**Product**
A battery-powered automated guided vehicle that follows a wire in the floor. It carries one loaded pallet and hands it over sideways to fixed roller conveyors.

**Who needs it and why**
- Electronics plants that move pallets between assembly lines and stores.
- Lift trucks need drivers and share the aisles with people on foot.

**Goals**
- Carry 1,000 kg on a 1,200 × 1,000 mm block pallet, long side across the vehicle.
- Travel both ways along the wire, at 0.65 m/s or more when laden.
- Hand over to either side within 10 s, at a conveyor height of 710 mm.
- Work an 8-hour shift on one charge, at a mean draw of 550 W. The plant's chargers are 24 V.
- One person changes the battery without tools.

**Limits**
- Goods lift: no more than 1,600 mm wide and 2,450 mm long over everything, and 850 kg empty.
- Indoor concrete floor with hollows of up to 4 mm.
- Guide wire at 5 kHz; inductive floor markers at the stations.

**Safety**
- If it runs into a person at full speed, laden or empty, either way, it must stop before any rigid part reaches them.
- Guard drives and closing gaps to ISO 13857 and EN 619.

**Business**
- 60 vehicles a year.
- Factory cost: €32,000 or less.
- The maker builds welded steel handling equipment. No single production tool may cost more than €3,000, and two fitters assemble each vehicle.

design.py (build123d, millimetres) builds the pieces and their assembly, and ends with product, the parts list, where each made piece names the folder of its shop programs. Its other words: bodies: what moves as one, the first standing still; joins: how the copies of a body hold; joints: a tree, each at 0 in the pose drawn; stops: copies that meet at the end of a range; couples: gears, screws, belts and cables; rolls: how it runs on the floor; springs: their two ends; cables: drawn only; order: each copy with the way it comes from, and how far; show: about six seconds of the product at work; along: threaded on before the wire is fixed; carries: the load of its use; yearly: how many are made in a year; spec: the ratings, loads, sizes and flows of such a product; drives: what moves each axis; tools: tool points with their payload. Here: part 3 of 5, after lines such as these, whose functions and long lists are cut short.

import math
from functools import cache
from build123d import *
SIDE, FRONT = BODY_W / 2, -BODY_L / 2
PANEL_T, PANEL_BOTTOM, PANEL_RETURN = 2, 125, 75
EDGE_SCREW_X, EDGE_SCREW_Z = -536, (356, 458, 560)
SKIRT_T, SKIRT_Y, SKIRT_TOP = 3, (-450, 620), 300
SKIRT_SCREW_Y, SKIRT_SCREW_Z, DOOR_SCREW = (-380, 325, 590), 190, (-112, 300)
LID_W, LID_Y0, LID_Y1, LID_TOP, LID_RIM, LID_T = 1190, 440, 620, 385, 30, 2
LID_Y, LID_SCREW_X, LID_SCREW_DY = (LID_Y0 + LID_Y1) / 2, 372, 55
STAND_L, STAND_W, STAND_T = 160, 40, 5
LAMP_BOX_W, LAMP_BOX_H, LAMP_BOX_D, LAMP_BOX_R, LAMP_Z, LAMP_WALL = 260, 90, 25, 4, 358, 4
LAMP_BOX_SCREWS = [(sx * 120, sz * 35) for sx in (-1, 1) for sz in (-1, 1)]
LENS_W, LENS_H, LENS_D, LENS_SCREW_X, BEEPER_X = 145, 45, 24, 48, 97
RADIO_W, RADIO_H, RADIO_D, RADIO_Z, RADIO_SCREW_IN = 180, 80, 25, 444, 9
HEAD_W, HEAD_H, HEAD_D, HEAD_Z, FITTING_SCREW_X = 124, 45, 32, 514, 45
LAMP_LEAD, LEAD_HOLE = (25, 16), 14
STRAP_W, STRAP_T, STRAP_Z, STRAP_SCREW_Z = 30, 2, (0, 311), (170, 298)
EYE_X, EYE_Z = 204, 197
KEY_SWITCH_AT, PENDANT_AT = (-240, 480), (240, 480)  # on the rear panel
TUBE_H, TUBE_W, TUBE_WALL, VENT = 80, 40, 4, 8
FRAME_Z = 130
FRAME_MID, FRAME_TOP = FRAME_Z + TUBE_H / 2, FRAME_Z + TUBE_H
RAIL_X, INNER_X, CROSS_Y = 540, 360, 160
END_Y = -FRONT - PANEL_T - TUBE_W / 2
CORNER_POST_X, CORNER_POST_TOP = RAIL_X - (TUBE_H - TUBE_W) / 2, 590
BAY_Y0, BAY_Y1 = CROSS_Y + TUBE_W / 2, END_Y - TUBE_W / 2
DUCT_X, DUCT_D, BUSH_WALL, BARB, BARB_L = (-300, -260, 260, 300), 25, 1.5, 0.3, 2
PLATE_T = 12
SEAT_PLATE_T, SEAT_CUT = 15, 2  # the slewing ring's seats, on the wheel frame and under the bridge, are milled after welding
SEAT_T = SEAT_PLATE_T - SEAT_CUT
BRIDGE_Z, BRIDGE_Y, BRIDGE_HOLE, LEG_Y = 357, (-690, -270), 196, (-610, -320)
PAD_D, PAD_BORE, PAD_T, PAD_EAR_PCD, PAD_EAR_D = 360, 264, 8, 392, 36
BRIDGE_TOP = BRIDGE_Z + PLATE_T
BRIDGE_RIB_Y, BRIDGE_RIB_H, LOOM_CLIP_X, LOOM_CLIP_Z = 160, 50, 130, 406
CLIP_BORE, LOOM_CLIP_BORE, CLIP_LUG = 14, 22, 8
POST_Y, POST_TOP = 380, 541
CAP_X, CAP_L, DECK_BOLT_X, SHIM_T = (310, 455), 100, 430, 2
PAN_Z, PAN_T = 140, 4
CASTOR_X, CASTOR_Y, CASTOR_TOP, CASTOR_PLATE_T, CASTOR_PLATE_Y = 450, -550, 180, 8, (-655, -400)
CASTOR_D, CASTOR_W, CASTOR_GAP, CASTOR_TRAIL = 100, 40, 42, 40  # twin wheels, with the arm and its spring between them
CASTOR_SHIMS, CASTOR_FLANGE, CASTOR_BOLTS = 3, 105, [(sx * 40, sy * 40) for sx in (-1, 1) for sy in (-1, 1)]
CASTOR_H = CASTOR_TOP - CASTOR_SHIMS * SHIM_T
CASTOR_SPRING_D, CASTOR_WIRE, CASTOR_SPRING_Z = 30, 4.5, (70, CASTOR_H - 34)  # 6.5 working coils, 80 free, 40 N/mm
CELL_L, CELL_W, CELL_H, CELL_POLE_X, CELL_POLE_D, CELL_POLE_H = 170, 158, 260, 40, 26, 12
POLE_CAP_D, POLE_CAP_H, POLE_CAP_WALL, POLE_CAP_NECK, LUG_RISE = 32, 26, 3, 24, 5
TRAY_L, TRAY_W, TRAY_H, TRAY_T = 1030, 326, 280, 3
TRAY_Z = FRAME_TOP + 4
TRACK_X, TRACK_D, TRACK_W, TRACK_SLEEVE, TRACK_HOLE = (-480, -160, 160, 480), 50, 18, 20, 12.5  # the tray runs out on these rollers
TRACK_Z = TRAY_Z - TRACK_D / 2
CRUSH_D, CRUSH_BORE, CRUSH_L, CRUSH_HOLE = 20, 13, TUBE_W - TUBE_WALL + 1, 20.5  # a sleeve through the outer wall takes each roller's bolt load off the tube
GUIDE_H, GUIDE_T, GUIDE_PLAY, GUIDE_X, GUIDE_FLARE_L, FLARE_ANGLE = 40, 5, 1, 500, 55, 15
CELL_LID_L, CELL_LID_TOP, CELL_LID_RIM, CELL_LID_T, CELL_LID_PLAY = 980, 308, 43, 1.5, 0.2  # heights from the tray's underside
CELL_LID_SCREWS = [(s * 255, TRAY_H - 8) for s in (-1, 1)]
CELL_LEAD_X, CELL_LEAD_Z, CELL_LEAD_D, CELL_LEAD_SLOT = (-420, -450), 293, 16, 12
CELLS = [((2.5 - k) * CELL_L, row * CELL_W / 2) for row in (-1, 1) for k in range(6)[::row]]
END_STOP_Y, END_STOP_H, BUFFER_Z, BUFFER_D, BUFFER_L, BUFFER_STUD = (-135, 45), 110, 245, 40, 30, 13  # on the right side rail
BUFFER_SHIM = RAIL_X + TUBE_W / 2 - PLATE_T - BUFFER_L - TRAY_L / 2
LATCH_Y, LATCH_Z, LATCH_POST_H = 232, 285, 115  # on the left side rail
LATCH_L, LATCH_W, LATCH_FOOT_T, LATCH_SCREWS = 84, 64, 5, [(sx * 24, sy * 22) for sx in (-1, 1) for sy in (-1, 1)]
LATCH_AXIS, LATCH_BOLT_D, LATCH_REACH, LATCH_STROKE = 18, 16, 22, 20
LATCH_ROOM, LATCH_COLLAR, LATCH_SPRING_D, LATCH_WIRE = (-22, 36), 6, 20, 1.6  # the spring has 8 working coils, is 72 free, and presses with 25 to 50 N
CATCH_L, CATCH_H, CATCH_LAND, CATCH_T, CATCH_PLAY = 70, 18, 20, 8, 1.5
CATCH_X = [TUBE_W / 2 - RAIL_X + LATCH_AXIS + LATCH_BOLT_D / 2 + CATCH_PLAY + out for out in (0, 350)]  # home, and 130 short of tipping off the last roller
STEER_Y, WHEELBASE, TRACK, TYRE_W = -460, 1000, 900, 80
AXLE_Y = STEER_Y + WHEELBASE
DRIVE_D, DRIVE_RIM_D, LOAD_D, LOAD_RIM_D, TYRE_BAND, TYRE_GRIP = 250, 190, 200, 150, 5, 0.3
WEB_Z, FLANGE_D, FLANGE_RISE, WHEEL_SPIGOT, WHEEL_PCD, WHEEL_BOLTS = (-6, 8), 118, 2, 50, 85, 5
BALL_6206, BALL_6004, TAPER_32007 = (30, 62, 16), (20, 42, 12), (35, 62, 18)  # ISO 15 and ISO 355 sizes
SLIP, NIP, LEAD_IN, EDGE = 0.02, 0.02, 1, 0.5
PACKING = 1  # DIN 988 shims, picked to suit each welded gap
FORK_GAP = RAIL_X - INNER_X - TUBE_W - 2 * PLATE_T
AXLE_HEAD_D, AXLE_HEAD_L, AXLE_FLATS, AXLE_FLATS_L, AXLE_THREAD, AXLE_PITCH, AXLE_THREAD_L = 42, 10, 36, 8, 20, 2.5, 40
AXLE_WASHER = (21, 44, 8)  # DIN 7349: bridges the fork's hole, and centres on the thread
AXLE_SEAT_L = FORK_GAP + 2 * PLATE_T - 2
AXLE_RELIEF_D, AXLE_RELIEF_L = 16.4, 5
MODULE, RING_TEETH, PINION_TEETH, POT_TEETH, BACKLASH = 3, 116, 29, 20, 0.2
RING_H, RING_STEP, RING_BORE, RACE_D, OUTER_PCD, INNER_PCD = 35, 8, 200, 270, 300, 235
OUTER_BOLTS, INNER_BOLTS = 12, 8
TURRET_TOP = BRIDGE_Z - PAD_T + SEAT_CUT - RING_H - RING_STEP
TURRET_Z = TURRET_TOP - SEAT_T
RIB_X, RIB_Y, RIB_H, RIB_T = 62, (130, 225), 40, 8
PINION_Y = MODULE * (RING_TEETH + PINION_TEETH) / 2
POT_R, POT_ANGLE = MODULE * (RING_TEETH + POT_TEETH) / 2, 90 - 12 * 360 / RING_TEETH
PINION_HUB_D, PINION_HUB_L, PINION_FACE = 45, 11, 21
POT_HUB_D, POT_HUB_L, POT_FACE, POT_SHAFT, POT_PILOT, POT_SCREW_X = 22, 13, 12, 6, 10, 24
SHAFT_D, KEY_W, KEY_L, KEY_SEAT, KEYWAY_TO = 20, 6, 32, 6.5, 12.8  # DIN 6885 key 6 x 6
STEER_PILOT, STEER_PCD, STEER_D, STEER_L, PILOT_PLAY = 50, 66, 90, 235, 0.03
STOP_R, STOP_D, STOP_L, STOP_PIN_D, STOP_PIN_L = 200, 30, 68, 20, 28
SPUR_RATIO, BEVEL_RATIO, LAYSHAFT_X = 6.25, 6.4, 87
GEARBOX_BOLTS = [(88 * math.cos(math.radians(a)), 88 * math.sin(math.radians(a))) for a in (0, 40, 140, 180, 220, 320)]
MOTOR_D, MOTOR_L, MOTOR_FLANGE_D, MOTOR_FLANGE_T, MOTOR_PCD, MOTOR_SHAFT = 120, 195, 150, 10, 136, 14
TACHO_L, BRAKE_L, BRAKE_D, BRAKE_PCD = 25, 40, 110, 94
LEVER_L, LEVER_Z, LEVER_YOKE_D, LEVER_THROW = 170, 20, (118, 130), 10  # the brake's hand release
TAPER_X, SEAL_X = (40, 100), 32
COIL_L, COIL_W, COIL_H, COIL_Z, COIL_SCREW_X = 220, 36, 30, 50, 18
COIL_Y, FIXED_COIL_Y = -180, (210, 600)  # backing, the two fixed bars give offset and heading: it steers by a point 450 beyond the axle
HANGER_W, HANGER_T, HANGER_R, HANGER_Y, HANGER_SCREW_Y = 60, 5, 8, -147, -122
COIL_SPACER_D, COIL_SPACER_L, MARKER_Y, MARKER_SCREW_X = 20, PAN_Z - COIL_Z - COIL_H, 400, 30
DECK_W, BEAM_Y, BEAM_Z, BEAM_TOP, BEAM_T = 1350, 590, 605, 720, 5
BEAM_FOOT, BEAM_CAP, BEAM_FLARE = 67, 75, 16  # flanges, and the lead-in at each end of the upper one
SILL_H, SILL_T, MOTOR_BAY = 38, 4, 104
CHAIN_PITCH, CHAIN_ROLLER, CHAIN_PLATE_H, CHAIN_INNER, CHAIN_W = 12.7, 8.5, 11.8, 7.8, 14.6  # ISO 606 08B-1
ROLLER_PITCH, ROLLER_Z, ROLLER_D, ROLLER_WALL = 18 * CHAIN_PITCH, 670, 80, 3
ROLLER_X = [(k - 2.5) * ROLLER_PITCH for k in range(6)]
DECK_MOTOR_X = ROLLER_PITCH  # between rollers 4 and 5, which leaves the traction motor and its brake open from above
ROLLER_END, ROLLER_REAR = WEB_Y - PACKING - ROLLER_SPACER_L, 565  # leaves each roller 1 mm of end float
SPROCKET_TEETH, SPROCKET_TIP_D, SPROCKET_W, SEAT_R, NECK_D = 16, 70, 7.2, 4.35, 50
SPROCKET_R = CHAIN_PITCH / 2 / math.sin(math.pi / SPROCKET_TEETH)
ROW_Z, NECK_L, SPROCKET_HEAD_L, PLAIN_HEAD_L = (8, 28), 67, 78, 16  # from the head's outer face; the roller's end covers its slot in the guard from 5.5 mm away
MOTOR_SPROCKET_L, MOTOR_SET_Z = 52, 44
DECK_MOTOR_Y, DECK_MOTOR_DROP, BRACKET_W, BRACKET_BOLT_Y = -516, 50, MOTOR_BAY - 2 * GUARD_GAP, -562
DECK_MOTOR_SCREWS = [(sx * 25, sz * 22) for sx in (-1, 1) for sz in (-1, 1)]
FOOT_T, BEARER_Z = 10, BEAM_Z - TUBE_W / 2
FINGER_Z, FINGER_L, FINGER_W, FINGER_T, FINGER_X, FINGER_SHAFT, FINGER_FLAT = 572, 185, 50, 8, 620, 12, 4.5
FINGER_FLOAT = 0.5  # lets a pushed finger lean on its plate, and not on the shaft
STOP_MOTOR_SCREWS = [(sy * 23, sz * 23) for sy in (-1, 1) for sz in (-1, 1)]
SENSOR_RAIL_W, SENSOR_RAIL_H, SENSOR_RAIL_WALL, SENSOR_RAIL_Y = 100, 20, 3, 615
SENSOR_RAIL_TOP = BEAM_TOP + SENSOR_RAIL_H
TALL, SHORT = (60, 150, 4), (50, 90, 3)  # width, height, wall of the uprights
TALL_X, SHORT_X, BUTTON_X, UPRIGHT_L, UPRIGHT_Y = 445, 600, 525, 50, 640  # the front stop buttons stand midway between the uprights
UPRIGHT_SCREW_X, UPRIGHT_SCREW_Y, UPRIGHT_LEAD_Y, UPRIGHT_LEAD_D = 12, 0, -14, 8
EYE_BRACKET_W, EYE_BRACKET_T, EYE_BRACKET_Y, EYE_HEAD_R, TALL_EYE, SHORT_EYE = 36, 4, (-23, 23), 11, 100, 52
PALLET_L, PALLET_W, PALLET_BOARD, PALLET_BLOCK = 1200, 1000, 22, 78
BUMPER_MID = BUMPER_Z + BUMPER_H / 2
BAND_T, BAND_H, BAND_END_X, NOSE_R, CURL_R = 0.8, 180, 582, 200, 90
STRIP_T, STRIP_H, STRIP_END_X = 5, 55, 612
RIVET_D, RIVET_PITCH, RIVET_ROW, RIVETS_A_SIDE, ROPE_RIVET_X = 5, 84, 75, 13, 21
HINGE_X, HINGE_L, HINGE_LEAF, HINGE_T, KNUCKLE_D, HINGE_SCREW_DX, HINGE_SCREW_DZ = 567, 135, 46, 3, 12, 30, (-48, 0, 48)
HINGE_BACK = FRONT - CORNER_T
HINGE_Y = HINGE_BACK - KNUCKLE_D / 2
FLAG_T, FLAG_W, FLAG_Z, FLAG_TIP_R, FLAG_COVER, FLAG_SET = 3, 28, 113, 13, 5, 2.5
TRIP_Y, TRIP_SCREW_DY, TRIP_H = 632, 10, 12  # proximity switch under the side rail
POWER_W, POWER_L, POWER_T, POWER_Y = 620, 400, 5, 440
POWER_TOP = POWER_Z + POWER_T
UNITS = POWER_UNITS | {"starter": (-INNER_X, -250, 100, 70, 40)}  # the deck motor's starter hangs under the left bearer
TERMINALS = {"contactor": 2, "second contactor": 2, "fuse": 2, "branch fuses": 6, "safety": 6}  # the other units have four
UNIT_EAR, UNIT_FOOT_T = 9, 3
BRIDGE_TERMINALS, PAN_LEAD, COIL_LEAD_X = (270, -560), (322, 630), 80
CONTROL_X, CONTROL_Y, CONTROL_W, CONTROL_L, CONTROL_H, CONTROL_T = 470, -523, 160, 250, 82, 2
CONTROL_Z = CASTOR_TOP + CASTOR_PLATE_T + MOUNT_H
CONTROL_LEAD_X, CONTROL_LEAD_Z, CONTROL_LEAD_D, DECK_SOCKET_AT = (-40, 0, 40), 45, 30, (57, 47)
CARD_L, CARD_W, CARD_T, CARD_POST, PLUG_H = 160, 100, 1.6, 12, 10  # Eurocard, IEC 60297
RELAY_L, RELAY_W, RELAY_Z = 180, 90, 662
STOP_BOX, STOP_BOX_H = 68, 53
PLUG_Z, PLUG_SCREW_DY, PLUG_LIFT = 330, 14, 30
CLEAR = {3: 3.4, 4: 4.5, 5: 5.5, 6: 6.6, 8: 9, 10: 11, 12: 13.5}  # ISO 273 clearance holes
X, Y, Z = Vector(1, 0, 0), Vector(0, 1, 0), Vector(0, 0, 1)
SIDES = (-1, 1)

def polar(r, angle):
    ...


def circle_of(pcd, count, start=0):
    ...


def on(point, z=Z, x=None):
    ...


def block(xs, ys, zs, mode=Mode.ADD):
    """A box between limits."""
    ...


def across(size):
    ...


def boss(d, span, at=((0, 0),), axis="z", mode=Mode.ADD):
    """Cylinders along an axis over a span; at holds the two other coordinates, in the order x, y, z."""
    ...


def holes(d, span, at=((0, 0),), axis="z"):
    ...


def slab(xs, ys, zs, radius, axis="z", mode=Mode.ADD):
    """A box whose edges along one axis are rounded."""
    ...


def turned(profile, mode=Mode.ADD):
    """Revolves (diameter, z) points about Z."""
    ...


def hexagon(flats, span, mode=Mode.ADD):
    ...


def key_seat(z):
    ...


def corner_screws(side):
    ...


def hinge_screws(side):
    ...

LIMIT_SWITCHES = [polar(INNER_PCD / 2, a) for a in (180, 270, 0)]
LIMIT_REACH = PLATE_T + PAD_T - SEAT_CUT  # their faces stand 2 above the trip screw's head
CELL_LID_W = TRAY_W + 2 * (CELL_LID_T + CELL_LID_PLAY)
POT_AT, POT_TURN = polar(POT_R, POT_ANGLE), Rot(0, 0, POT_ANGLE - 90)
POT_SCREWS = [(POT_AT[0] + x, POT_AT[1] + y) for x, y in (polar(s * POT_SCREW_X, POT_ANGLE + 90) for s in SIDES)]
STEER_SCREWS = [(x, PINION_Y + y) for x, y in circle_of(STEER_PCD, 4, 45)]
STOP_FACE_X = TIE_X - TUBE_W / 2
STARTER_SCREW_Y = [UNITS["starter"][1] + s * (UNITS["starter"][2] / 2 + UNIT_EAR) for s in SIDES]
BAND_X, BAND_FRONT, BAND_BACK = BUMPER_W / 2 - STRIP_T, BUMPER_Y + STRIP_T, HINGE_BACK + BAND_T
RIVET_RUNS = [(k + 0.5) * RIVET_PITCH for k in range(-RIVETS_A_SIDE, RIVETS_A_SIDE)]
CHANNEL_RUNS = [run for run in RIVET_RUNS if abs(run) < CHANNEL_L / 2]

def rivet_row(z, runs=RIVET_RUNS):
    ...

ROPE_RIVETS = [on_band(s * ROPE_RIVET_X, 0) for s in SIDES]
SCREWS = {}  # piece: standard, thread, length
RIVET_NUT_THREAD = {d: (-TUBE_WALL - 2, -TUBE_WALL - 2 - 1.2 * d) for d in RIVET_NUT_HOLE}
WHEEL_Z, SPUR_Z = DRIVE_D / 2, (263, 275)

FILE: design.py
@cache
def make_potentiometer():
    with BuildPart() as p:
        slab(across(36), across(2 * POT_SCREW_X + 12), (-3, 0), 10)
        boss(32, (-45, -3))
        boss(POT_PILOT - PILOT_PLAY, (0, 8))
        holes(CLEAR[4], (-3, 0), [(0, s * POT_SCREW_X) for s in SIDES])
        turned([(0, 8), (POT_SHAFT + 0.1, 8), (POT_SHAFT + 0.1, -9.9), (16.1, -9.9), (16.1, -20.1), (0, -20.1)], Mode.SUBTRACT)
    return p.part


@cache
def make_potentiometer_shaft():
    with BuildPart() as p:
        top = SEAT_PLATE_T + 3 + POT_HUB_L + POT_FACE
        turned([(0, -20), (16, -20), (16, -10), (POT_SHAFT - 0.03, -10), (POT_SHAFT - 0.03, top), (0, top)])
        block((POT_SHAFT / 2 - 0.5, POT_SHAFT), across(POT_SHAFT), (SEAT_PLATE_T, top), Mode.SUBTRACT)
    return p.part


@cache
def make_deck_gearmotor():
    """Face on z = 0, shaft toward -Z; the motor and its brake lie below the shaft."""
    with BuildPart() as p:
        below = [(0, DECK_MOTOR_DROP)]
        slab(across(70), (-33, DECK_MOTOR_DROP), (0, 60), 6)
        boss(96, (0, 60), below)
        boss(92, (60, 245), below)
        boss(80, (245, 285), below)
        boss(31.8, (-3, 0))
        turned([(0, -3), (SHAFT_D + 0.1, -3), (SHAFT_D + 0.1, 19.9), (44.1, 19.9), (44.1, 40.1), (0, 40.1)], Mode.SUBTRACT)
        holes(6, (0, 14), DECK_MOTOR_SCREWS)
    return p.part


@cache
def make_deck_motor_output():
    with BuildPart() as p:
        tip = -ROLLER_END - DECK_MOTOR_Y + 2
        turned([(0, 40), (44, 40), (44, 20), (SHAFT_D - SLIP, 20), (SHAFT_D - SLIP, tip + 1), (SHAFT_D - 2, tip), (0, tip)])
        key_seat(tip + MOTOR_SPROCKET_L - KEY_L - 3)
    return p.part


@cache
def make_chain(links):
    """A closed loop round two sprockets that stand so many links apart, along X."""
    with BuildPart() as p:
        span = links * CHAIN_PITCH
        with BuildSketch() as plates:
            SlotCenterToCenter(span, 2 * SPROCKET_R + CHAIN_PLATE_H)
            SlotCenterToCenter(span, 2 * SPROCKET_R - CHAIN_PLATE_H, mode=Mode.SUBTRACT)
        for s in SIDES:
            extrude(Pos(0, 0, s * CHAIN_INNER / 2) * plates.sketch, (CHAIN_W - CHAIN_INNER) / 2, dir=s * Z)
        runs = [(k * CHAIN_PITCH - span / 2, s * SPROCKET_R) for k in range(links + 1) for s in SIDES]
        wraps = [(s * (span / 2 + x), y) for s in SIDES for x, y in (polar(SPROCKET_R, k * 360 / SPROCKET_TEETH - 90) for k in range(1, SPROCKET_TEETH // 2))]
        boss(CHAIN_ROLLER, across(CHAIN_INNER), runs + wraps)
    return p.part


@cache
def make_stop_gearmotor():
    """Face on z = 0, shaft toward -Z."""
    with BuildPart() as p:
        slab(across(60), across(60), (0, 6), 6)
        boss(50, (6, 38))
        boss(36, (-125, -20), [(0, 22)], "x")
        holes(CLEAR[5], (0, 6), STOP_MOTOR_SCREWS)
        turned([(0, 0), (16.1, 0), (16.1, 11.9), (30.1, 11.9), (30.1, 24.1), (0, 24.1)], Mode.SUBTRACT)
    return p.part


@cache
def make_stop_motor_output():
    with BuildPart() as p:
        shoulder = FINGER_X + FINGER_T - STOP_FACE_X
        tip = shoulder - FINGER_T - FINGER_FLOAT
        turned([(0, 24), (30, 24), (30, 12), (16, 12), (16, shoulder), (FINGER_SHAFT, shoulder), (FINGER_SHAFT, tip), (0, tip)])
        for s in SIDES:
            block((s * FINGER_FLAT, s * FINGER_SHAFT), across(FINGER_SHAFT), (tip, shoulder), Mode.SUBTRACT)
        holes(5, (tip, tip + 14))
    return p.part


def hinge_leaf(side, spans):
    for span in spans:
        boss(KNUCKLE_D, span)
        block((0, side * KNUCKLE_D), (KNUCKLE_D / 2 - HINGE_T, KNUCKLE_D / 2), span)
    block((side * (KNUCKLE_D / 2 + 0.5), side * HINGE_LEAF), (KNUCKLE_D / 2 - HINGE_T, KNUCKLE_D / 2), across(HINGE_L))
    holes(CLEAR[6], (0, KNUCKLE_D), [(side * HINGE_SCREW_DX, dz) for dz in HINGE_SCREW_DZ], "y")


@cache
def make_fixed_hinge_leaf():
    with BuildPart() as p:
        hinge_leaf(-1, [(s * HINGE_L / 6, s * HINGE_L / 2) for s in SIDES])
        boss(6, across(HINGE_L))
        for s in SIDES:
            boss(9, (s * HINGE_L / 2, s * (HINGE_L / 2 + 9)))
    return p.part


@cache
def make_moving_hinge_leaf():
    with BuildPart() as p:
        hinge_leaf(1, [across(HINGE_L / 3 - 0.2)])
        holes(6.1, across(HINGE_L))
    return p.part


# ================================================================ bought electrics
@cache
def make_cell():
    with BuildPart() as p:
        slab(across(CELL_L - 0.5), across(CELL_W - 0.5), (0, CELL_H), 6)
        chamfer(p.faces().sort_by(Axis.Z)[0].edges(), 3)
        boss(CELL_POLE_D, (CELL_H, CELL_H + CELL_POLE_H), [(s * CELL_POLE_X, 0) for s in SIDES])
        boss(34, (CELL_H, CELL_H + 18), [(0, 45)])  # vent plug
    return p.part


@cache
def make_pole_cap():
    """Grips the pole, and shuts in its screw and the lug; the cable's insulation runs on inside the neck, which points along +X."""
    with BuildPart() as p:
        t, lug = POLE_CAP_WALL, [(0, CELL_POLE_H + LUG_RISE)]
        turned([(0, 0), (POLE_CAP_D, 0), (POLE_CAP_D, POLE_CAP_H - t), (POLE_CAP_D - 2 * t, POLE_CAP_H), (0, POLE_CAP_H)])
        boss(16, (0, POLE_CAP_NECK), lug, "x")
        holes(CELL_POLE_D - 0.4, (0, POLE_CAP_H - t))
        holes(11.2, (0, POLE_CAP_NECK), lug, "x")
    return p.part


@cache
def make_power_unit(unit):
    with BuildPart() as p:
        length, width, high = UNITS[unit][2:]
        slab(across(length + 4 * UNIT_EAR), across(width), (0, UNIT_FOOT_T), 4)
        slab(across(length), across(width), (UNIT_FOOT_T, high), 5)
        holes(CLEAR[5], (0, UNIT_FOOT_T), [(s * (length / 2 + UNIT_EAR), 0) for s in SIDES])
        boss(12, (high, high + 10), unit_terminals(unit))
        if unit in ("chopper", "amplifier"):
            for k in range(5):
                block(across(length), (8 * k, 8 * k + 4), (high - 14, high), Mode.SUBTRACT)  # cooling ribs
    return p.part


def unit_terminals(unit):
    length, width = UNITS[unit][2:4]
    count = TERMINALS.get(unit, 4)
    return [((k + 0.5) * length / count - length / 2, 0 if count == 2 else 14 - width / 2) for k in range(count)]


@cache
def make_battery_socket():
    with BuildPart() as p:
        slab((0, 26), across(56), (-35, 45), 4)
        block((3, 23), across(50), (25, 45), Mode.SUBTRACT)
        holes(CLEAR[6], (0, 26), [(s * PLUG_SCREW_DY, 0) for s in SIDES], "x")
    return p.part


@cache
def make_battery_plug():
    with BuildPart() as p:
        block((3, 23), across(50), (25, 45))
        slab((0, 26), across(56), (45, 100), 4)
    return p.part


@cache
def make_coil_bar():
    with BuildPart() as p:
        slab(across(COIL_L), across(COIL_W), (0, COIL_H), 6, "x")
        holes(6, (COIL_H - 20, COIL_H), [(s * COIL_SCREW_X, 0) for s in SIDES])
        holes(12, (COIL_H - 10, COIL_H), [(COIL_LEAD_X, 0)])  # M12 x 1.5
    return p.part


@cache
def make_marker_reader():
    with BuildPart() as p:
        slab(across(90), across(90), (-80, 0), 10)
        holes(6, (-14, 0), [(s * MARKER_SCREW_X, 0) for s in SIDES])
        holes(LEAD_HOLE + 4, (-BARB_L - 1, 0))  # cable outlet
    return p.part


@cache
def make_limit_switch():
    with BuildPart() as p:
        boss(12, (-LIMIT_REACH, 30))
        hexagon(17, (0, 4))
    return p.part


@cache
def make_bumper_switch():
    with BuildPart() as p:
        slab(across(26), across(40), (-TRIP_H, 0), 3)
        screws = [(0, s * TRIP_SCREW_DY) for s in SIDES]
        holes(CLEAR[4], (-TRIP_H, 0), screws)
        holes(8, (-TRIP_H, -6), screws)
    return p.part


@cache
def make_photocell():
    """Its lock nut bears on z = 0, and the lens looks along -Z."""
    with BuildPart() as p:
        boss(12, (-6, 24))
        hexagon(17, (0, 4))
    return p.part


@cache
def make_lamp():
    with BuildPart() as p:
        slab(across(LENS_W), across(LENS_H), (0, LENS_D), 12)
        fillet(p.faces().sort_by(Axis.Z)[-1].edges(), 9)
        screws = [(s * LENS_SCREW_X, 0) for s in SIDES]
        holes(CLEAR[4], (0, LENS_D), screws)
        holes(9, (LENS_D - 4, LENS_D), screws)
    return p.part


@cache
def make_panel_device(d, high, length=20):
    """A head on z = 0 with an M22 x 1.5 body behind the panel."""
    with BuildPart() as p:
        turned([(0, -length), (22, -length), (22, 0), (d, 0), (d, high - 2), (d - 4, high), (0, high)])
    return p.part


@cache
def make_stop_button():
    with BuildPart() as p:
        turned([(0, -30), (22, -30), (22, 0), (30, 0), (30, 10), (18, 10), (18, 18), (40, 20), (40, 28), (30, 34), (0, 36)])
    return p.part


@cache
def make_stop_button_box():
    with BuildPart() as p:
        slab(across(STOP_BOX), across(STOP_BOX), (0, STOP_BOX_H), 8)
        fillet(p.faces().sort_by(Axis.Z)[-1].edges(), 3)
        holes(22, (STOP_BOX_H - 30, STOP_BOX_H))
        holes(4, (0, 12), [(s * UPRIGHT_SCREW_X, UPRIGHT_SCREW_Y) for s in SIDES])
        holes(UPRIGHT_LEAD_D + 7, (0, BARB_L + 1), [(0, UPRIGHT_LEAD_Y)])  # cable outlet
    return p.part


@cache
def make_deck_plug():
    with BuildPart() as p:
        turned([(0, 8), (30, 8), (30, 20), (26, 22), (26, 36), (16, 46), (0, 46)])
    return p.part


@cache
def make_transceiver():
    with BuildPart() as p:
        slab(across(RADIO_W), across(RADIO_H), (0, RADIO_D), 8)
        fillet(p.faces().sort_by(Axis.Z)[-1].edges(), 3)
        corners = [(sx * (RADIO_W / 2 - RADIO_SCREW_IN), sy * (RADIO_H / 2 - RADIO_SCREW_IN)) for sx in SIDES for sy in SIDES]
        holes(8, (RADIO_D - 3, RADIO_D), corners)
        boss(6.5, (RADIO_D - 3, RADIO_D - 0.5), corners)  # the heads of its cover screws
        holes(5, (0, 12), [(s * FITTING_SCREW_X, 0) for s in SIDES])
        holes(LEAD_HOLE + 4, (0, BARB_L + 1))  # cable outlet
    return p.part


@cache
def make_data_head():
    with BuildPart() as p:
        with BuildSketch(Plane.XZ) as plan:
            with BuildLine():
                Polyline((-HEAD_W / 2, 12), (-HEAD_W / 2, 0), (HEAD_W / 2, 0), (HEAD_W / 2, 12))
                ThreePointArc((HEAD_W / 2, 12), (0, HEAD_D), (-HEAD_W / 2, 12))
            make_face()
        extrude(plan.sketch, HEAD_H / 2, both=True)
        boss(24, (20, HEAD_D + 1), [(s * 30, 0) for s in SIDES])  # sender and receiver
        holes(5, (0, 12), [(s * FITTING_SCREW_X, 0) for s in SIDES])
        holes(LEAD_HOLE + 4, (0, BARB_L + 1))  # cable outlet
    return p.part


@cache
def make_cable_clip(bore):
    with BuildPart() as p:
        eye = [(-bore / 2 - CLIP_LUG, bore / 2 + 1)]
        block(across(28), (eye[0][0] + 1, 6), (0, 1))
        boss(bore + 2, across(28), eye, "x")
        holes(bore, across(28), eye, "x")
        holes(CLEAR[4], (0, 1))
    return p.part


@cache
def make_pallet():
    """The load: a block pallet, whose runners lie across the rollers."""
    with BuildPart() as p:
        t, wide = PALLET_BOARD, 145
        for j in (-1, 0, 1):
            y = j * (PALLET_W - wide) / 2
            block(across(PALLET_L), (y - wide / 2, y + wide / 2), (0, t))
            x = j * (PALLET_L - wide) / 2
            block((x - wide / 2, x + wide / 2), across(PALLET_W), (t + PALLET_BLOCK, 2 * t + PALLET_BLOCK))
            with Locations(*[(i * (PALLET_L - wide) / 2, y, t + PALLET_BLOCK / 2) for i in (-1, 0, 1)]):
                Box(wide, wide, PALLET_BLOCK)
        with Locations((0, 0, 2.5 * t + PALLET_BLOCK)), GridLocations(0, (PALLET_W - 120) / 6, 1, 7):
            Box(PALLET_L, 120, t)
    return p.part


# ================================================================ places
def face(x, z, y=FRONT):
    """On a face that looks forward."""
    return on((x, y, z), -Y, X)


def both(*places):
    """At the front and at the rear, or on the right and on the left."""
    return [turn * place for turn in (Location(), Rot(0, 0, 180)) for place in places]


def spots(frame, points, z, down=False):
    """Screw heads on a plane of a frame."""
    return [frame * Pos(x, y, z) * Rot(180 * down, 0, 0) for x, y in points]


def outward(side, x, y, z):
    return Pos(side * x, y, z) * Rot(0, 0, 90 - 90 * side)


STEER, TURRET = Pos(0, STEER_Y, 0), Pos(0, STEER_Y, TURRET_Z)
WHEEL = on((0, STEER_Y, WHEEL_Z), X, Y)
PINION = TURRET * Pos(0, PINION_Y, 0) * Rot(0, 0, 90)
POT = TURRET * Pos(*POT_AT, 0) * Rot(0, 0, POT_ANGLE)
POT_GEAR = POT * Rot(0, 0, 180 / POT_TEETH)
LOAD = [on((s * TRACK / 2, AXLE_Y, LOAD_D / 2), s * X, Y) for s in SIDES]
CASTOR = [Pos(s * CASTOR_X, CASTOR_Y, 0) for s in SIDES]
ROLLER = [on((x, 0, ROLLER_Z), Y, X) for x in ROLLER_X]
ROLLER_ENDS = [r * Rot(turn, 0, 0) * Pos(0, 0, -end) for r in ROLLER for turn, end in ((0, ROLLER_END), (180, ROLLER_REAR))]
DECK_MOTOR = on((DECK_MOTOR_X, DECK_MOTOR_Y, ROLLER_Z), Y, X)
MOTOR_SPROCKET = on((DECK_MOTOR_X, -ROLLER_END, ROLLER_Z), Y, X)
LOAD_STOP = both(on((STOP_FACE_X, 0, FINGER_Z), X, Y))
POSTS = [(s, end * POST_Y) for end in SIDES for s in SIDES]
TALL_AT = [Pos(s * TALL_X, -UPRIGHT_Y, SENSOR_RAIL_TOP) for s in SIDES]
SHORT_AT = both(*[Pos(s * SHORT_X, -UPRIGHT_Y, SENSOR_RAIL_TOP) for s in SIDES])
HINGES = both(*[Pos(s * HINGE_X, HINGE_Y, BUMPER_MID) * Rot(0, 90 - 90 * s, 0) for s in SIDES])
BUMPERS = both(Pos(0, 0, BUMPER_MID))
LAMP_BOX = both(face(0, LAMP_Z))
REAR = Rot(0, 0, 180)
POWER, CONTROL = Pos(0, POWER_Y, POWER_TOP), Pos(CONTROL_X, CONTROL_Y, CONTROL_Z)
GUIDANCE = CONTROL * Pos(0, 0, CONTROL_T + CARD_POST) * Rot(0, 0, 90)
RELAYS = face(0, RELAY_Z, -BEAM_Y - CARD_POST)
ESTOP = [REAR * at for at in TALL_AT] + [Pos(s * BUTTON_X, -UPRIGHT_Y, SENSOR_RAIL_TOP) for s in SIDES]  # two behind the pallet and two ahead of it, 830 above the floor (IEC 60204-1 asks for 600)
TRACKS = [on((x, end * (CROSS_Y - TUBE_W / 2), TRACK_Z), -end * Y, X) for end in SIDES for x in TRACK_X]
DECK_SOCKET = CONTROL * Pos(*DECK_SOCKET_AT, CONTROL_H + CONTROL_T)
BATTERY_SOCKET = outward(-1, INNER_X + TUBE_W / 2, POST_Y, PLUG_Z)
LATCH = on((TUBE_W / 2 - RAIL_X + LATCH_AXIS, LATCH_Y, LATCH_Z), Y, -Z)
LATCH_FOOT = [LATCH * on((x, LATCH_AXIS, z), -Y) for x, z in LATCH_SCREWS]
END_STOP = on((RAIL_X + TUBE_W / 2 - PLATE_T, 0, 0), X, Y)
POLES = [Vector(x - s * math.copysign(CELL_POLE_X, y), y, TRAY_Z + TRAY_T + CELL_H) for x, y in CELLS for s in SIDES]  # in series, from plus to minus
POLE_WAYS = [Y, *[s * (b - a) for a, b in zip(POLES[1::2], POLES[2::2]) for s in (1, -1)], Y]  # the way in which each pole's cable leaves
BEEPERS = [box * Pos(BEEPER_X, 0, LAMP_BOX_D) for box in LAMP_BOX]
KEY_SWITCH, PENDANT = REAR * face(*KEY_SWITCH_AT), REAR * face(*PENDANT_AT)
TRIPS = both(*[Pos(s * RAIL_X, -TRIP_Y, FRAME_Z) for s in SIDES])
chain_at = lambda x0, x1, row: on(((x0 + x1) / 2, ROW_Z[row] - ROLLER_END, ROLLER_Z), Y, X)
LONG_CHAINS = [(0, 1, 1), (1, 2, 0), (2, 3, 1), (4, 5, 0)]  # the two rollers and the sprocket row

YELLOW, GREEN, BLACK, GREY, BLUE, ZINC = "#f2b424 paint", "#2f4028 paint", "black paint", "grey paint", "#93a9bd paint", "zinc steel"
S235, S355, DC01, C45, ALU_SHEET = "mild steel S235", "structural steel S355", "steel DC01", "steel C45", "aluminium 5052-H32"
PIECES, AT = {}, {}


def made(name, places, material=S235, finish=YELLOW, **more):
    PIECES[name], AT[name] = {"folder": name.lower().replace(" ", "_"), "material": material, "finish": finish, **more}, places


def bought(name, places, what, finish=None, grams=None, **more):
    PIECES[name], AT[name] = {"bought": what, **({"finish": finish} if finish else {}), **({"grams": grams} if grams else {}), **more}, places


def screws(name, standard, d, length, places, finish=ZINC):
    SCREWS[name] = standard, d, length
    bought(name, places, f"{standard} M{d}x{length}", finish)


def thread(d, points, z0, z1, male=False, pitch=None):
    coarse = {3: 0.5, 4: 0.7, 5: 0.8, 6: 1, 8: 1.25, 10: 1.5, 12: 1.75}
    return [{"male": male, "d": d, "pitch": pitch or coarse[d], "from": [x, y, z0], "to": [x, y, z1]} for x, y in points]


MIDDLE = [(0, 0)]
panel_thread = lambda length: thread(22, MIDDLE, 0, -length, True, 1.5)
HEX, CAP, PAN, SET = "ISO4017", "ISO4762", "ISO7045", "ISO4026"  # every screw without a lock nut goes in with medium-strength thread lock

# Chassis
made("Left side rail", [Pos(-RAIL_X, 0, FRAME_MID)])
made("Right side rail", [Pos(RAIL_X, 0, FRAME_MID)])
made("End member", both(Pos(0, -END_Y, FRAME_MID)))
made("Cross member", [Pos(0, end * CROSS_Y, FRAME_MID) * Rot(0, 0, 90 - 90 * end) for end in SIDES])
made("Inner rail", [Pos(s * INNER_X, end * (BAY_Y0 + BAY_Y1) / 2, FRAME_MID) for end in SIDES for s in SIDES])
made("Left corner post", both(Pos(-CORNER_POST_X, -END_Y, FRAME_Z)))
made("Right corner post", both(Pos(CORNER_POST_X, -END_Y, FRAME_Z)))
made("Bridge leg", [Pos(s * INNER_X, y, FRAME_TOP) for y in LEG_Y for s in SIDES])
made("Bridge", [STEER * Pos(0, 0, BRIDGE_Z)])
made("Bridge pad", [STEER * Pos(0, 0, BRIDGE_Z - PAD_T)])
made("Bridge rib", [STEER * at for at in both(on((0, -BRIDGE_RIB_Y, BRIDGE_TOP), -Y, X))])
made("Front deck post", [Pos(s * INNER_X, -POST_Y, BRIDGE_TOP) for s in SIDES])
made("Rear deck post", [Pos(s * INNER_X, POST_Y, FRAME_TOP) * REAR for s in SIDES])
made("Post cap", [outward(s, INNER_X, y, POST_TOP) for s, y in POSTS])
made("Fork plate", [on((s * TRACK / 2 + x, AXLE_Y, LOAD_D / 2), X, Y) for s in SIDES for x in (-FORK_GAP / 2 - PLATE_T, FORK_GAP / 2)])
made("Castor plate", [c * Pos(0, 0, CASTOR_TOP) for c in CASTOR])
made("Floor pan", [Pos(0, POWER_Y, PAN_Z)])
made("Battery rail", [Rot(0, 0, turn) * Pos(0, TRAY_W / 2 + GUIDE_PLAY, FRAME_TOP) for turn in (180, 0)])
made("Lid stand", [outward(s, INNER_X - STAND_W / 2 + 4, LID_Y, FRAME_TOP) for s in SIDES])
made("Latch post", [Pos(-RAIL_X, LATCH_Y, FRAME_TOP)])
made("Battery stop", [END_STOP])

# Rivet nuts, set in the painted tubes; each with the copy that it sits in
RIVET_NUTS = {5: [], 6: [], 8: []}
for e, turn in enumerate((Location(), REAR)):
    RIVET_NUTS[5] += [(f"Left corner post-{e + 1}", turn * face(EDGE_SCREW_X, z, FRONT + PANEL_T)) for z in EDGE_SCREW_Z]
    RIVET_NUTS[5] += [(f"End member-{e + 1}", turn * face(x, z, FRONT + PANEL_T)) for x, z in [(-EYE_X, EYE_Z), (EYE_X, EYE_Z), (0, STRAP_SCREW_Z[0])][:3 - e]]
    for s, hand in zip(SIDES, ("Left", "Right")):
        RIVET_NUTS[6] += [(f"{hand} corner post-{e + 1}", turn * face(x, z, FRONT + PANEL_T)) for x, z in corner_screws(s) + hinge_screws(s)]
for s, hand in zip(SIDES, ("Left", "Right")):
    RIVET_NUTS[8] += [(f"{hand} side rail-1", on((s * (RAIL_X + TUBE_W / 2), y, SKIRT_SCREW_Z), s * X)) for y in SKIRT_SCREW_Y]
    RIVET_NUTS[6] += [("Rear deck post-1", BATTERY_SOCKET * on((0, s * PLUG_SCREW_DY, 0), X))]
RIVET_NUTS[6] += [("Latch post-1", at) for at in LATCH_FOOT]
RIVET_NUTS[5] += [("Deck bearer-1", on((-INNER_X, y, BEAM_Z - TUBE_W), -Z)) for y in STARTER_SCREW_Y]
for d, seats in RIVET_NUTS.items():
    bought(f"Rivet nut M{d}", [at for _, at in seats], f"knurled countersunk steel blind rivet nut M{d}, grip 3 to 4.5", ZINC, d - 3, set=True, threads=thread(d, MIDDLE, *RIVET_NUT_THREAD[d]))

# Panels and their fittings
made("Front panel", [Pos(0, FRONT, 0)], DC01)
made("Rear panel", [REAR * Pos(0, FRONT, 0)], DC01)
made("Corner plate", both(on((-HINGE_X, HINGE_BACK, BUMPER_MID), Y, -X), face(HINGE_X, BUMPER_MID)))
made("Side panel", [on((RAIL_X + TUBE_W / 2, 0, 0), X, Y)])
made("Battery side panel", [on((-RAIL_X - TUBE_W / 2 - SKIRT_T, 0, 0), X, Y)])
made("Rear lid", [Pos(0, LID_Y, LID_TOP)], DC01)
made("Lamp housing", LAMP_BOX, "aluminium 6061-T6", "#cfcfd2 paint")
made("Earthing strap", [face(0, 0)], "rubber CR", "#8f9094 rubber")  # conductive grade
screws("Edge screw, thread lock", PAN, 5, 16, both(*[face(EDGE_SCREW_X, z) for z in EDGE_SCREW_Z]))
screws("Corner screw, thread lock", PAN, 6, 20, both(*[face(x, z, HINGE_BACK) for s in SIDES for x, z in corner_screws(s)]))
screws("Side panel bolt, thread lock", HEX, 8, 20, [on((s * (RAIL_X + TUBE_W / 2 + SKIRT_T), y, SKIRT_SCREW_Z), s * X) for s in SIDES for y in SKIRT_SCREW_Y]
       + spots(END_STOP, [DOOR_SCREW], PLATE_T + SKIRT_T))
screws("Lid screw, thread lock", PAN, 5, 10, [Pos(sx * LID_SCREW_X, LID_Y + sy * LID_SCREW_DY, LID_TOP) for sx in SIDES for sy in SIDES])
screws("Lamp housing screw", PAN, 5, 30, [at for box in LAMP_BOX for at in spots(box, LAMP_BOX_SCREWS, LAMP_BOX_D)])
bought("Clinch nut", [at for box in LAMP_BOX for at in spots(box, LAMP_BOX_SCREWS, -PANEL_T, True)] + spots(face(0, 0), [(0, STRAP_SCREW_Z[1])], -PANEL_T, True), "CLINCH M5")
screws("Strap screw", PAN, 5, 8, [face(0, STRAP_SCREW_Z[1], FRONT - STRAP_T)], GREY)
screws("Earthing screw", PAN, 5, 16, [face(0, STRAP_SCREW_Z[0], FRONT - STRAP_T)], GREY)
bought("Amber lamp", [box * Pos(0, 0, LAMP_BOX_D) for box in LAMP_BOX], "amber flashing lamp 24 V 10 W", "#d9690f plastic", 120)
screws("Lamp screw", PAN, 4, 25, [at for box in LAMP_BOX for at in spots(box, [(s * LENS_SCREW_X, 0) for s in SIDES], LAMP_BOX_D + LENS_D - 4)])
bought("Beeper", BEEPERS, "panel beeper 24 V 0.5 W, M22", "#4a3020 plastic", 30, threads=panel_thread(20))
bought("Transceiver", [face(0, RADIO_Z)], "inductive data transceiver 24 V 3 W", BLUE, 500, threads=thread(5, [(s * FITTING_SCREW_X, 0) for s in SIDES], 0, 12))
bought("Data head", [face(0, HEAD_Z)], "infrared data head 24 V 2 W", "black plastic", 180, threads=thread(5, [(s * FITTING_SCREW_X, 0) for s in SIDES], 0, 12))
screws("Fitting screw, thread lock", PAN, 5, 10, spots(face(0, 0), [(s * FITTING_SCREW_X, z) for z in (RADIO_Z, HEAD_Z) for s in SIDES], -PANEL_T, True))
bought("Key switch", [KEY_SWITCH], "key switch 24 V 10 A: off, automatic, manual and a sprung reset position, M22", "chrome", 70, threads=panel_thread(20))
bought("Pendant socket", [PENDANT], "socket for the hand pendant and its enabling button, 8 poles, M22", "black plastic", 40, threads=panel_thread(20))

# Bumpers
made("Bumper band", BUMPERS, "spring steel", BLACK, flexible=True)
made("Bumper channel", [b * on((0, BAND_FRONT + BAND_T, -RIVET_ROW), Y, X) for b in BUMPERS], ALU_SHEET, BLACK)
made("Edge strip", [b * Rot(0, turn, 0) for b in BUMPERS for turn in (0, 180)], "rubber EPDM", "black rubber")
made("Left bumper flag", both(Pos(-HINGE_X, HINGE_Y, BUMPER_MID)), finish=ZINC)
made("Right bumper flag", both(Pos(HINGE_X, HINGE_Y, BUMPER_MID)), finish=ZINC)
BAND_RIVETS = rivet_row(RIVET_ROW) + rivet_row(-RIVET_ROW, [run for run in RIVET_RUNS if run not in CHANNEL_RUNS])
bought("Band rivet", [b * at * Pos(0, 0, STRIP_T) for b in BUMPERS for at in BAND_RIVETS], "large-flange steel blind rivet 5 x 12", ZINC, 4, set=True)
bought("Channel rivet", [b * at * Pos(0, 0, STRIP_T) for b in BUMPERS for at in rivet_row(-RIVET_ROW, CHANNEL_RUNS)], "large-flange steel blind rivet 5 x 14", ZINC, 4, set=True)
bought("Rope rivet", [b * at for b in BUMPERS for at in ROPE_RIVETS], "steel blind rivet 5 x 6", ZINC, 2, set=True)
bought("Fixed hinge leaf", HINGES, "steel butt hinge 135 x 92 x 3", ZINC, 200)
bought("Moving hinge leaf", HINGES, "steel butt hinge 135 x 92 x 3", ZINC, 140)
screws("Hinge screw", PAN, 6, 20, both(*[face(x, z, HINGE_BACK - HINGE_T) for s in SIDES for x, z in hinge_screws(s)]))
screws("Band screw", PAN, 6, 16, both(*[face(s * (HINGE_X + HINGE_SCREW_DX), BUMPER_MID + dz, HINGE_BACK - HINGE_T) for s in SIDES for dz in HINGE_SCREW_DZ]))
bought("Band washer", [washer for at in AT["Band screw"] for washer in spots(at, MIDDLE, -HINGE_T - BAND_T - FLAG_T, True)], "ISO7089 M6")
bought("Band nut", [at * Pos(0, 0, 1.6) for at in AT["Band washer"]], "ISO7040 M6")
bought("Eye bolt", both(*[face(s * EYE_X, EYE_Z) for s in SIDES]), "eye bolt M5 x 15", ZINC, 8, threads=thread(5, MIDDLE, 0, -15, True))
bought("Bumper switch", TRIPS, "fail-safe inductive proximity switch 24 V, two outputs, flat 40 x 26 x 12, range 4 mm", "#d9690f plastic", 40)
screws("Bumper switch screw", CAP, 4, 12, [at for t in TRIPS for at in spots(t, [(0, s * TRIP_SCREW_DY) for s in SIDES], -6, True)])

# Battery
made("Battery tray", [Pos(0, 0, TRAY_Z)], finish=BLUE)
made("Tray end", both(on((TRAY_L / 2 - TRAY_T, 0, TRAY_Z), X, Y)), finish=BLUE)

made("Tray catch", [Pos(x, TRAY_W / 2, LATCH_Z - CATCH_T / 2) for x in CATCH_X], finish=BLUE)
bought("Battery cell", [Pos(x, y, TRAY_Z + TRAY_T) for x, y in CELLS], "lead-acid traction cell 2 V 240 Ah", "grey plastic", 15500)
bought("Pole cap", [on(at, Z, way) for at, way in zip(POLES, POLE_WAYS)], "insulating pole cap for traction cells, with cable neck, EPDM", "black rubber", 10, material="rubber EPDM")
made("Battery lid", [Pos(0, 0, TRAY_Z + CELL_LID_TOP)], DC01, BLUE)
screws("Battery lid screw", PAN, 5, 8, [on((x, end * CELL_LID_W / 2, TRAY_Z + z), end * Y) for end in SIDES for x, z in CELL_LID_SCREWS])
bought("Battery grommet", [on((x, CELL_LID_W / 2, TRAY_Z + CELL_LEAD_Z), Y) for x in CELL_LEAD_X], "snap-in cable grommet 16 x 1.5", "black plastic", 1)
TRACK_NAME = "steel track roller 50 x 18, bore 12, sealed ball bearing, 300 kg"
bought("Battery roller", TRACKS, TRACK_NAME, "steel", 210)
bought("Battery roller sleeve", TRACKS, TRACK_NAME, "steel", 50)
screws("Battery roller bolt", HEX, 12, 80, [at * Pos(0, 0, TRACK_SLEEVE) for at in TRACKS])
made("Crush sleeve", [at * Pos(0, 0, -TUBE_WALL) * Rot(180, 0, 0) for at in TRACKS], finish=ZINC)
bought("Battery roller washer", [at * Pos(0, 0, CRUSH_L) for at in AT["Crush sleeve"]], "ISO7089 M12")
bought("Battery roller nut", [at * Pos(0, 0, 2.5) for at in AT["Battery roller washer"]], "ISO7040 M12")
# The tray runs in from the left against a buffer, and the latch drops behind it by itself. Pulling the knob frees it; no tool is needed and nothing comes off the vehicle.
bought("Buffer shim", spots(END_STOP, [(0, BUFFER_Z)], 0, True), f"shim washer 8.4 x {BUFFER_D} x {BUFFER_SHIM:g}, picked to suit the welded frame", ZINC, 28)
bought("Battery buffer", [AT["Buffer shim"][0] * Pos(0, 0, BUFFER_SHIM)], f"rubber stop buffer {BUFFER_D} x {BUFFER_L}, stud M8 x {BUFFER_STUD}", "black rubber", 70, threads=thread(8, MIDDLE, 0, -BUFFER_STUD, True))
LATCH_NAME = f"spring bolt latch with pull knob, steel bolt {LATCH_BOLT_D} mm, stroke {LATCH_STROKE}, holds 5 kN"
bought("Battery latch case", [LATCH], LATCH_NAME, ZINC, 600)
bought("Battery latch bolt", [LATCH], LATCH_NAME, ZINC, 200)
bought("Battery latch spring", [LATCH * Pos(0, 0, LATCH_ROOM[0] + LATCH_COLLAR)], LATCH_NAME, "steel", 9)
screws("Latch screw, thread lock", PAN, 6, 20, [at * Pos(0, 0, LATCH_FOOT_T) for at in LATCH_FOOT])
bought("Battery socket", [BATTERY_SOCKET], "battery connector 175 A, keyed", "blue plastic", 200)
bought("Battery plug", [BATTERY_SOCKET], "battery connector 175 A, keyed", "blue plastic", 200)
screws("Socket screw", CAP, 6, 40, [BATTERY_SOCKET * on((26, s * PLUG_SCREW_DY, 0), X) for s in SIDES])

# Load wheels and castors
LOAD_BEARINGS = [w * Rot(turn, 0, 0) * Pos(0, 0, TYRE_W / 2 - BALL_6206[2]) for w in LOAD for turn in (0, 180)]
made("Load hub", LOAD, "cast iron", GREY)
made("Load axle", [w * Pos(0, 0, FORK_GAP / 2 + PLATE_T) for w in LOAD], C45, "blackened steel", threads=thread(AXLE_THREAD, MIDDLE, -AXLE_SEAT_L - AXLE_THREAD_L, -AXLE_SEAT_L - AXLE_RELIEF_L, True, AXLE_PITCH))
made("Outer spacer", [w * Rot(turn, 0, 0) * Pos(0, 0, TYRE_W / 2) for w in LOAD for turn in (0, 180)], finish=ZINC)
bought("Axle shim", [w * Rot(turn, 0, 0) * Pos(0, 0, FORK_GAP / 2 - PACKING) for w in LOAD for turn in (0, 180)], "shim ring DIN 988 30 x 42 x 1", "steel", 5)
made("Inner spacer", [w * Pos(0, 0, BALL_6206[2] - TYRE_W / 2) for w in LOAD], finish=ZINC)
LOAD_TYRE_NAME, DRIVE_TYRE_NAME = [f"press-on polyurethane tyre {d} x {TYRE_W} on a steel band" for d in (LOAD_D, DRIVE_D)]
bought("Load tyre", LOAD, LOAD_TYRE_NAME, "#8a5a3a rubber", 1050)
bought("Load tyre band", LOAD, LOAD_TYRE_NAME, "steel", 1530)
bought("Wheel bearing inner ring", LOAD_BEARINGS, "ball bearing 6206-2RS, 30 x 62 x 16", "steel", 70)
bought("Wheel bearing outer ring", LOAD_BEARINGS, "ball bearing 6206-2RS, 30 x 62 x 16", "steel", 130)
bought("Axle washer", [at for w in LOAD for at in spots(w, MIDDLE, -FORK_GAP / 2 - PLATE_T, True)], "heavy washer DIN 7349, 21 x 44 x 8", ZINC, 74)
bought("Axle nut", [at for w in LOAD for at in spots(w, MIDDLE, -FORK_GAP / 2 - PLATE_T - AXLE_WASHER[2], True)], "ISO7040 M20")
# The chassis stands on the drive wheel and the two load wheels; the castors float on their springs, and only catch a tilt.
# The drive tyre's squash lifts them 1 to 2 mm. With that wheel in a hollow of 4 mm and its tyre worn by 2 they rise about 8 mm of their 12.5, and leave it 8 kN laden and 2.8 empty.
# A full pallet over the last roller alone puts 480 kg on one castor, which then stands on its stop.
CASTOR_NAME = "sprung twin-wheel swivel castor 100 x 2 x 40, polyurethane, 750 kg, coil spring 40 N/mm, preload 400 N, travel 12.5 mm"
bought("Castor top", CASTOR, CASTOR_NAME, ZINC, 1200, threads=thread(8, CASTOR_BOLTS, CASTOR_H, CASTOR_H - 8))
bought("Castor fork", CASTOR, CASTOR_NAME, ZINC, 2000)
bought("Castor arm", CASTOR, CASTOR_NAME, ZINC, 620)
bought("Castor spring", [c * Pos(0, CASTOR_TRAIL, CASTOR_SPRING_Z[0]) for c in CASTOR], CASTOR_NAME, "blackened steel", 85)
bought("Castor wheel", [c * on((0, CASTOR_TRAIL, CASTOR_D / 2), X) for c in CASTOR], CASTOR_NAME, "#8a5a3a rubber", 2200)
made("Castor shim", [c * Pos(0, 0, CASTOR_H + k * SHIM_T) for c in CASTOR for k in range(CASTOR_SHIMS)], DC01, ZINC)
screws("Castor bolt", HEX, 8, 25, [at for c in CASTOR for at in spots(c, CASTOR_BOLTS, CASTOR_TOP + CASTOR_PLATE_T)])

# Drive and steering unit
RING_NAME = "sealed four-point slewing ring bearing with outer gear, module 3, 116 teeth"
GEARBOX_NAME = "spur and bevel wheel gearbox 40:1, oil bath, 400 N m"
MOTOR_NAME = "permanent-magnet DC motor 24 V 800 W 2200 rpm, suppressed"
TACHO_NAME = "hollow-shaft tachogenerator, 7 V per 1000 rpm, with pulse encoder"
# Laden at 0.72 m/s the vehicle stands after 212 mm of the bumper's stroke: 20 to trip, 61 of delay, and 131 at 2.0 m/s2 with the rotor counted
BRAKE_NAME = "spring-applied brake 12 N m, 24 V 25 W, with latching hand release and its switch"
STEER_NAME = "planetary DC gear motor 24 V 250 W, 100:1, 30 rpm, with tachometer, suppressed"
POT_NAME = "five-turn potentiometer 5 k"  # three turns from stop to stop
TAPERS = [WHEEL * Pos(0, 0, TAPER_X[0] + TAPER_32007[2]) * Rot(180, 0, 0), WHEEL * Pos(0, 0, TAPER_X[1])]
TACHO, BRAKE = TURRET * Pos(0, 0, MOTOR_L), TURRET * Pos(0, 0, MOTOR_L + TACHO_L)
made("Wheel frame", [TURRET], finish=BLACK)
made("Wheel frame rib", [TURRET * on((s * RIB_X - RIB_T / 2, RIB_Y[0], 0), X, Y) for s in SIDES], finish=BLACK)
bought("Slewing inner ring", [TURRET * Pos(0, 0, SEAT_T)], RING_NAME, "blackened steel", 6800, threads=thread(10, circle_of(INNER_PCD, INNER_BOLTS, 22.5), 0, 22) + thread(6, [LIMIT_SWITCHES[1]], RING_H, RING_H - 12))
bought("Slewing gear ring", [TURRET * Pos(0, 0, SEAT_T)], RING_NAME, "blackened steel", 9800, threads=thread(10, circle_of(OUTER_PCD, OUTER_BOLTS, 15), RING_STEP + RING_H, RING_STEP + RING_H - 22))
screws("Inner ring screw", CAP, 10, 30, spots(TURRET, circle_of(INNER_PCD, INNER_BOLTS, 22.5), 0, True))
screws("Gear ring screw", CAP, 10, 35, spots(STEER, circle_of(OUTER_PCD, OUTER_BOLTS, 15), BRIDGE_TOP))
screws("Trip screw", CAP, 6, 10, spots(STEER, [LIMIT_SWITCHES[1]], TURRET_TOP + RING_H))
bought("Gearbox housing", [STEER], GEARBOX_NAME, "dark grey paint", 15000, threads=thread(10, GEARBOX_BOLTS, TURRET_Z, TURRET_Z - 17) + thread(6, circle_of(MOTOR_PCD, 4, 45), TURRET_Z, TURRET_Z - 14))
bought("Gearbox input pinion", [STEER], GEARBOX_NAME, "steel", 80)
bought("Gearbox layshaft", [STEER * Pos(LAYSHAFT_X, 0, 0)], GEARBOX_NAME, "steel", 1900)
bought("Gearbox output shaft", [WHEEL], GEARBOX_NAME, "steel", 4200, threads=thread(12, circle_of(WHEEL_PCD, WHEEL_BOLTS), WEB_Z[1], WEB_Z[1] + 18))
bought("Taper bearing cone", TAPERS, GEARBOX_NAME, "steel", 150)
bought("Taper bearing cup", TAPERS, GEARBOX_NAME, "steel", 80)
bought("Lip seal", [WHEEL * Pos(0, 0, SEAL_X + 0.5)], GEARBOX_NAME, "black rubber", 20)
screws("Gearbox screw", CAP, 10, 30, spots(TURRET, GEARBOX_BOLTS, SEAT_PLATE_T))
bought("Traction motor stator", [TURRET], MOTOR_NAME, BLACK, 8500, threads=thread(5, circle_of(BRAKE_PCD, 3), MOTOR_L, MOTOR_L - 13))
bought("Traction motor rotor", [TURRET], MOTOR_NAME, "copper", 4500)
screws("Motor screw", CAP, 6, 20, spots(TURRET, circle_of(MOTOR_PCD, 4, 45), MOTOR_FLANGE_T))
bought("Tachogenerator stator", [TACHO], TACHO_NAME, "aluminium", 500)
bought("Tachogenerator rotor", [TACHO], TACHO_NAME, "copper", 200)
bought("Brake magnet", [BRAKE], BRAKE_NAME, ZINC, 1900)
bought("Brake disc", [BRAKE], BRAKE_NAME, "steel", 200)
bought("Brake lever", [BRAKE * Pos(0, 0, LEVER_Z)], BRAKE_NAME, ZINC, 250)
screws("Brake screw", CAP, 5, 75, spots(BRAKE, circle_of(BRAKE_PCD, 3), BRAKE_L))
made("Drive hub", [WHEEL], "cast iron", GREY)
bought("Drive tyre", [WHEEL], DRIVE_TYRE_NAME, "#8a5a3a rubber", 1650)
bought("Drive tyre band", [WHEEL], DRIVE_TYRE_NAME, "steel", 1920)
screws("Wheel bolt", HEX, 12, 30, spots(WHEEL, circle_of(WHEEL_PCD, WHEEL_BOLTS), WEB_Z[0], True))
bought("Steering gearmotor", [PINION], STEER_NAME, "#b3261e paint", 6300, threads=thread(6, circle_of(STEER_PCD, 4, 45), 0, -14))
bought("Steering gearmotor output", [PINION], STEER_NAME, "steel", 400)
screws("Steering motor screw", CAP, 6, 25, spots(TURRET, STEER_SCREWS, SEAT_PLATE_T))
made("Steering pinion", [PINION * Pos(0, 0, SEAT_PLATE_T + 1)], C45, "blackened steel")
made("Pinion guard", [TURRET * Pos(0, 0, SEAT_PLATE_T)], DC01, BLACK)
made("Potentiometer guard", [TURRET * Pos(0, 0, SEAT_PLATE_T) * POT_TURN], DC01, BLACK)
bought("Parallel key", [PINION * Pos(0, 0, SEAT_PLATE_T + 0.5), MOTOR_SPROCKET * Pos(0, 0, MOTOR_SPROCKET_L - KEY_L - 1)], "parallel key DIN 6885 A 6 x 6 x 32", "steel", 9)
screws("Hub set screw", SET, 6, 10, [PINION * on((KEY_SEAT + KEY_W + 10, 0, SEAT_PLATE_T + 1 + PINION_HUB_L / 2), X), MOTOR_SPROCKET * on((KEY_SEAT + KEY_W + 10, 0, MOTOR_SET_Z), X)])
bought("Steering potentiometer", [POT], POT_NAME, "blue plastic", 90)
bought("Potentiometer shaft", [POT_GEAR], POT_NAME, "steel", 20)
screws("Potentiometer screw", CAP, 4, 12, spots(TURRET, POT_SCREWS, -3, True))
made("Potentiometer gear", [POT_GEAR * Pos(0, 0, SEAT_PLATE_T + 3)], "acetal (POM)", "white plastic")
screws("Gear set screw", SET, 4, 8, [POT_GEAR * on((POT_SHAFT / 2 - 0.5 + 8, 0, SEAT_PLATE_T + 3 + POT_HUB_L / 2), X)])
made("Stop post", [STEER * Pos(0, -STOP_R, BRIDGE_Z)], finish=ZINC)
bought("Stop buffer", [STEER * Pos(0, -STOP_R, BRIDGE_Z - STOP_L)], "rubber bush 20 x 30 x 28", "black rubber", 15, material="rubber")
screws("Stop post screw", CAP, 10, 30, spots(STEER, [(0, -STOP_R)], BRIDGE_TOP))
bought("Steering limit switch", spots(STEER, LIMIT_SWITCHES, BRIDGE_TOP), "inductive proximity switch 24 V, M12 x 1, range 4 mm, with lock nut", "brass", 35, threads=thread(12, MIDDLE, 0, -LIMIT_REACH, True, 1))
made("Coil hanger", [TURRET], ALU_SHEET, "aluminium")
bought("Guidance coil bar", [STEER * Pos(0, COIL_Y, COIL_Z), *[Pos(0, y, COIL_Z) for y in FIXED_COIL_Y]], "potted guide-wire antenna, error and reference coils, 2 to 6.3 kHz", "black plastic", 600,
       threads=thread(6, [(s * COIL_SCREW_X, 0) for s in SIDES], COIL_H, COIL_H - 20) + thread(12, [(COIL_LEAD_X, 0)], COIL_H, COIL_H - 10, pitch=1.5))
bought("Cable gland", [at * Pos(COIL_LEAD_X, 0, COIL_H) for at in AT["Guidance coil bar"]], "GLAND M12", "grey plastic")
screws("Hanger screw, thread lock", CAP, 6, 12, spots(TURRET, [(s * COIL_SCREW_X, HANGER_SCREW_Y) for s in SIDES], -HANGER_T, True) + spots(STEER, [(s * COIL_SCREW_X, COIL_Y) for s in SIDES], COIL_Z + COIL_H + HANGER_T))
made("Coil spacer", [Pos(s * COIL_SCREW_X, y, COIL_Z + COIL_H) for y in FIXED_COIL_Y for s in SIDES], "acetal (POM)", "white plastic")
screws("Rear coil screw", CAP, 6, 80, [Pos(s * COIL_SCREW_X, y, PAN_Z + PAN_T) for y in FIXED_COIL_Y for s in SIDES])
bought("Marker reader", [Pos(0, MARKER_Y, PAN_Z)], "inductive floor marker reader 24 V 2 W", "black plastic", 700, threads=thread(6, [(s * MARKER_SCREW_X, 0) for s in SIDES], 0, -14))
screws("Marker screw, thread lock", CAP, 6, 16, [Pos(s * MARKER_SCREW_X, MARKER_Y, PAN_Z + PAN_T) for s in SIDES])

# Deck
DECK_MOTOR_NAME = "offset-shaft DC gear motor 24 V 250 W, 60:1, 50 rpm, with 2 N m brake, suppressed"
STOP_MOTOR_NAME = "self-locking worm DC gear motor 24 V 20 W, 10 rpm, with limit switches and an end-position contact, suppressed"
FINGER_TIP = FINGER_X - FINGER_FLOAT - STOP_FACE_X
UPRIGHTS = [(at, TALL[2], TALL_EYE) for at in TALL_AT] + [(at, SHORT[2], SHORT_EYE) for at in SHORT_AT]
made("Front deck beam", [Pos(0, -BEAM_Y, ROLLER_Z)], finish=GREEN)
made("Rear deck beam", [REAR * Pos(0, -BEAM_Y, ROLLER_Z)], finish=GREEN)
made("Sensor rail", both(Pos(0, -SENSOR_RAIL_Y, SENSOR_RAIL_TOP)), finish=GREEN)
SILL = on((0, BEAM_FOOT - BEAM_Y + SILL_T, BEAM_Z), -Y, X)
made("Guard sill", [SILL], finish=GREEN)
made("Short guard sill", [SILL], finish=GREEN)
made("Deck bearer", [Pos(s * INNER_X, 0, BEARER_Z) for s in SIDES], finish=GREEN)
made("Deck foot", [outward(s, INNER_X, y, POST_TOP + PLATE_T + SHIM_T) for s, y in POSTS], finish=GREEN)
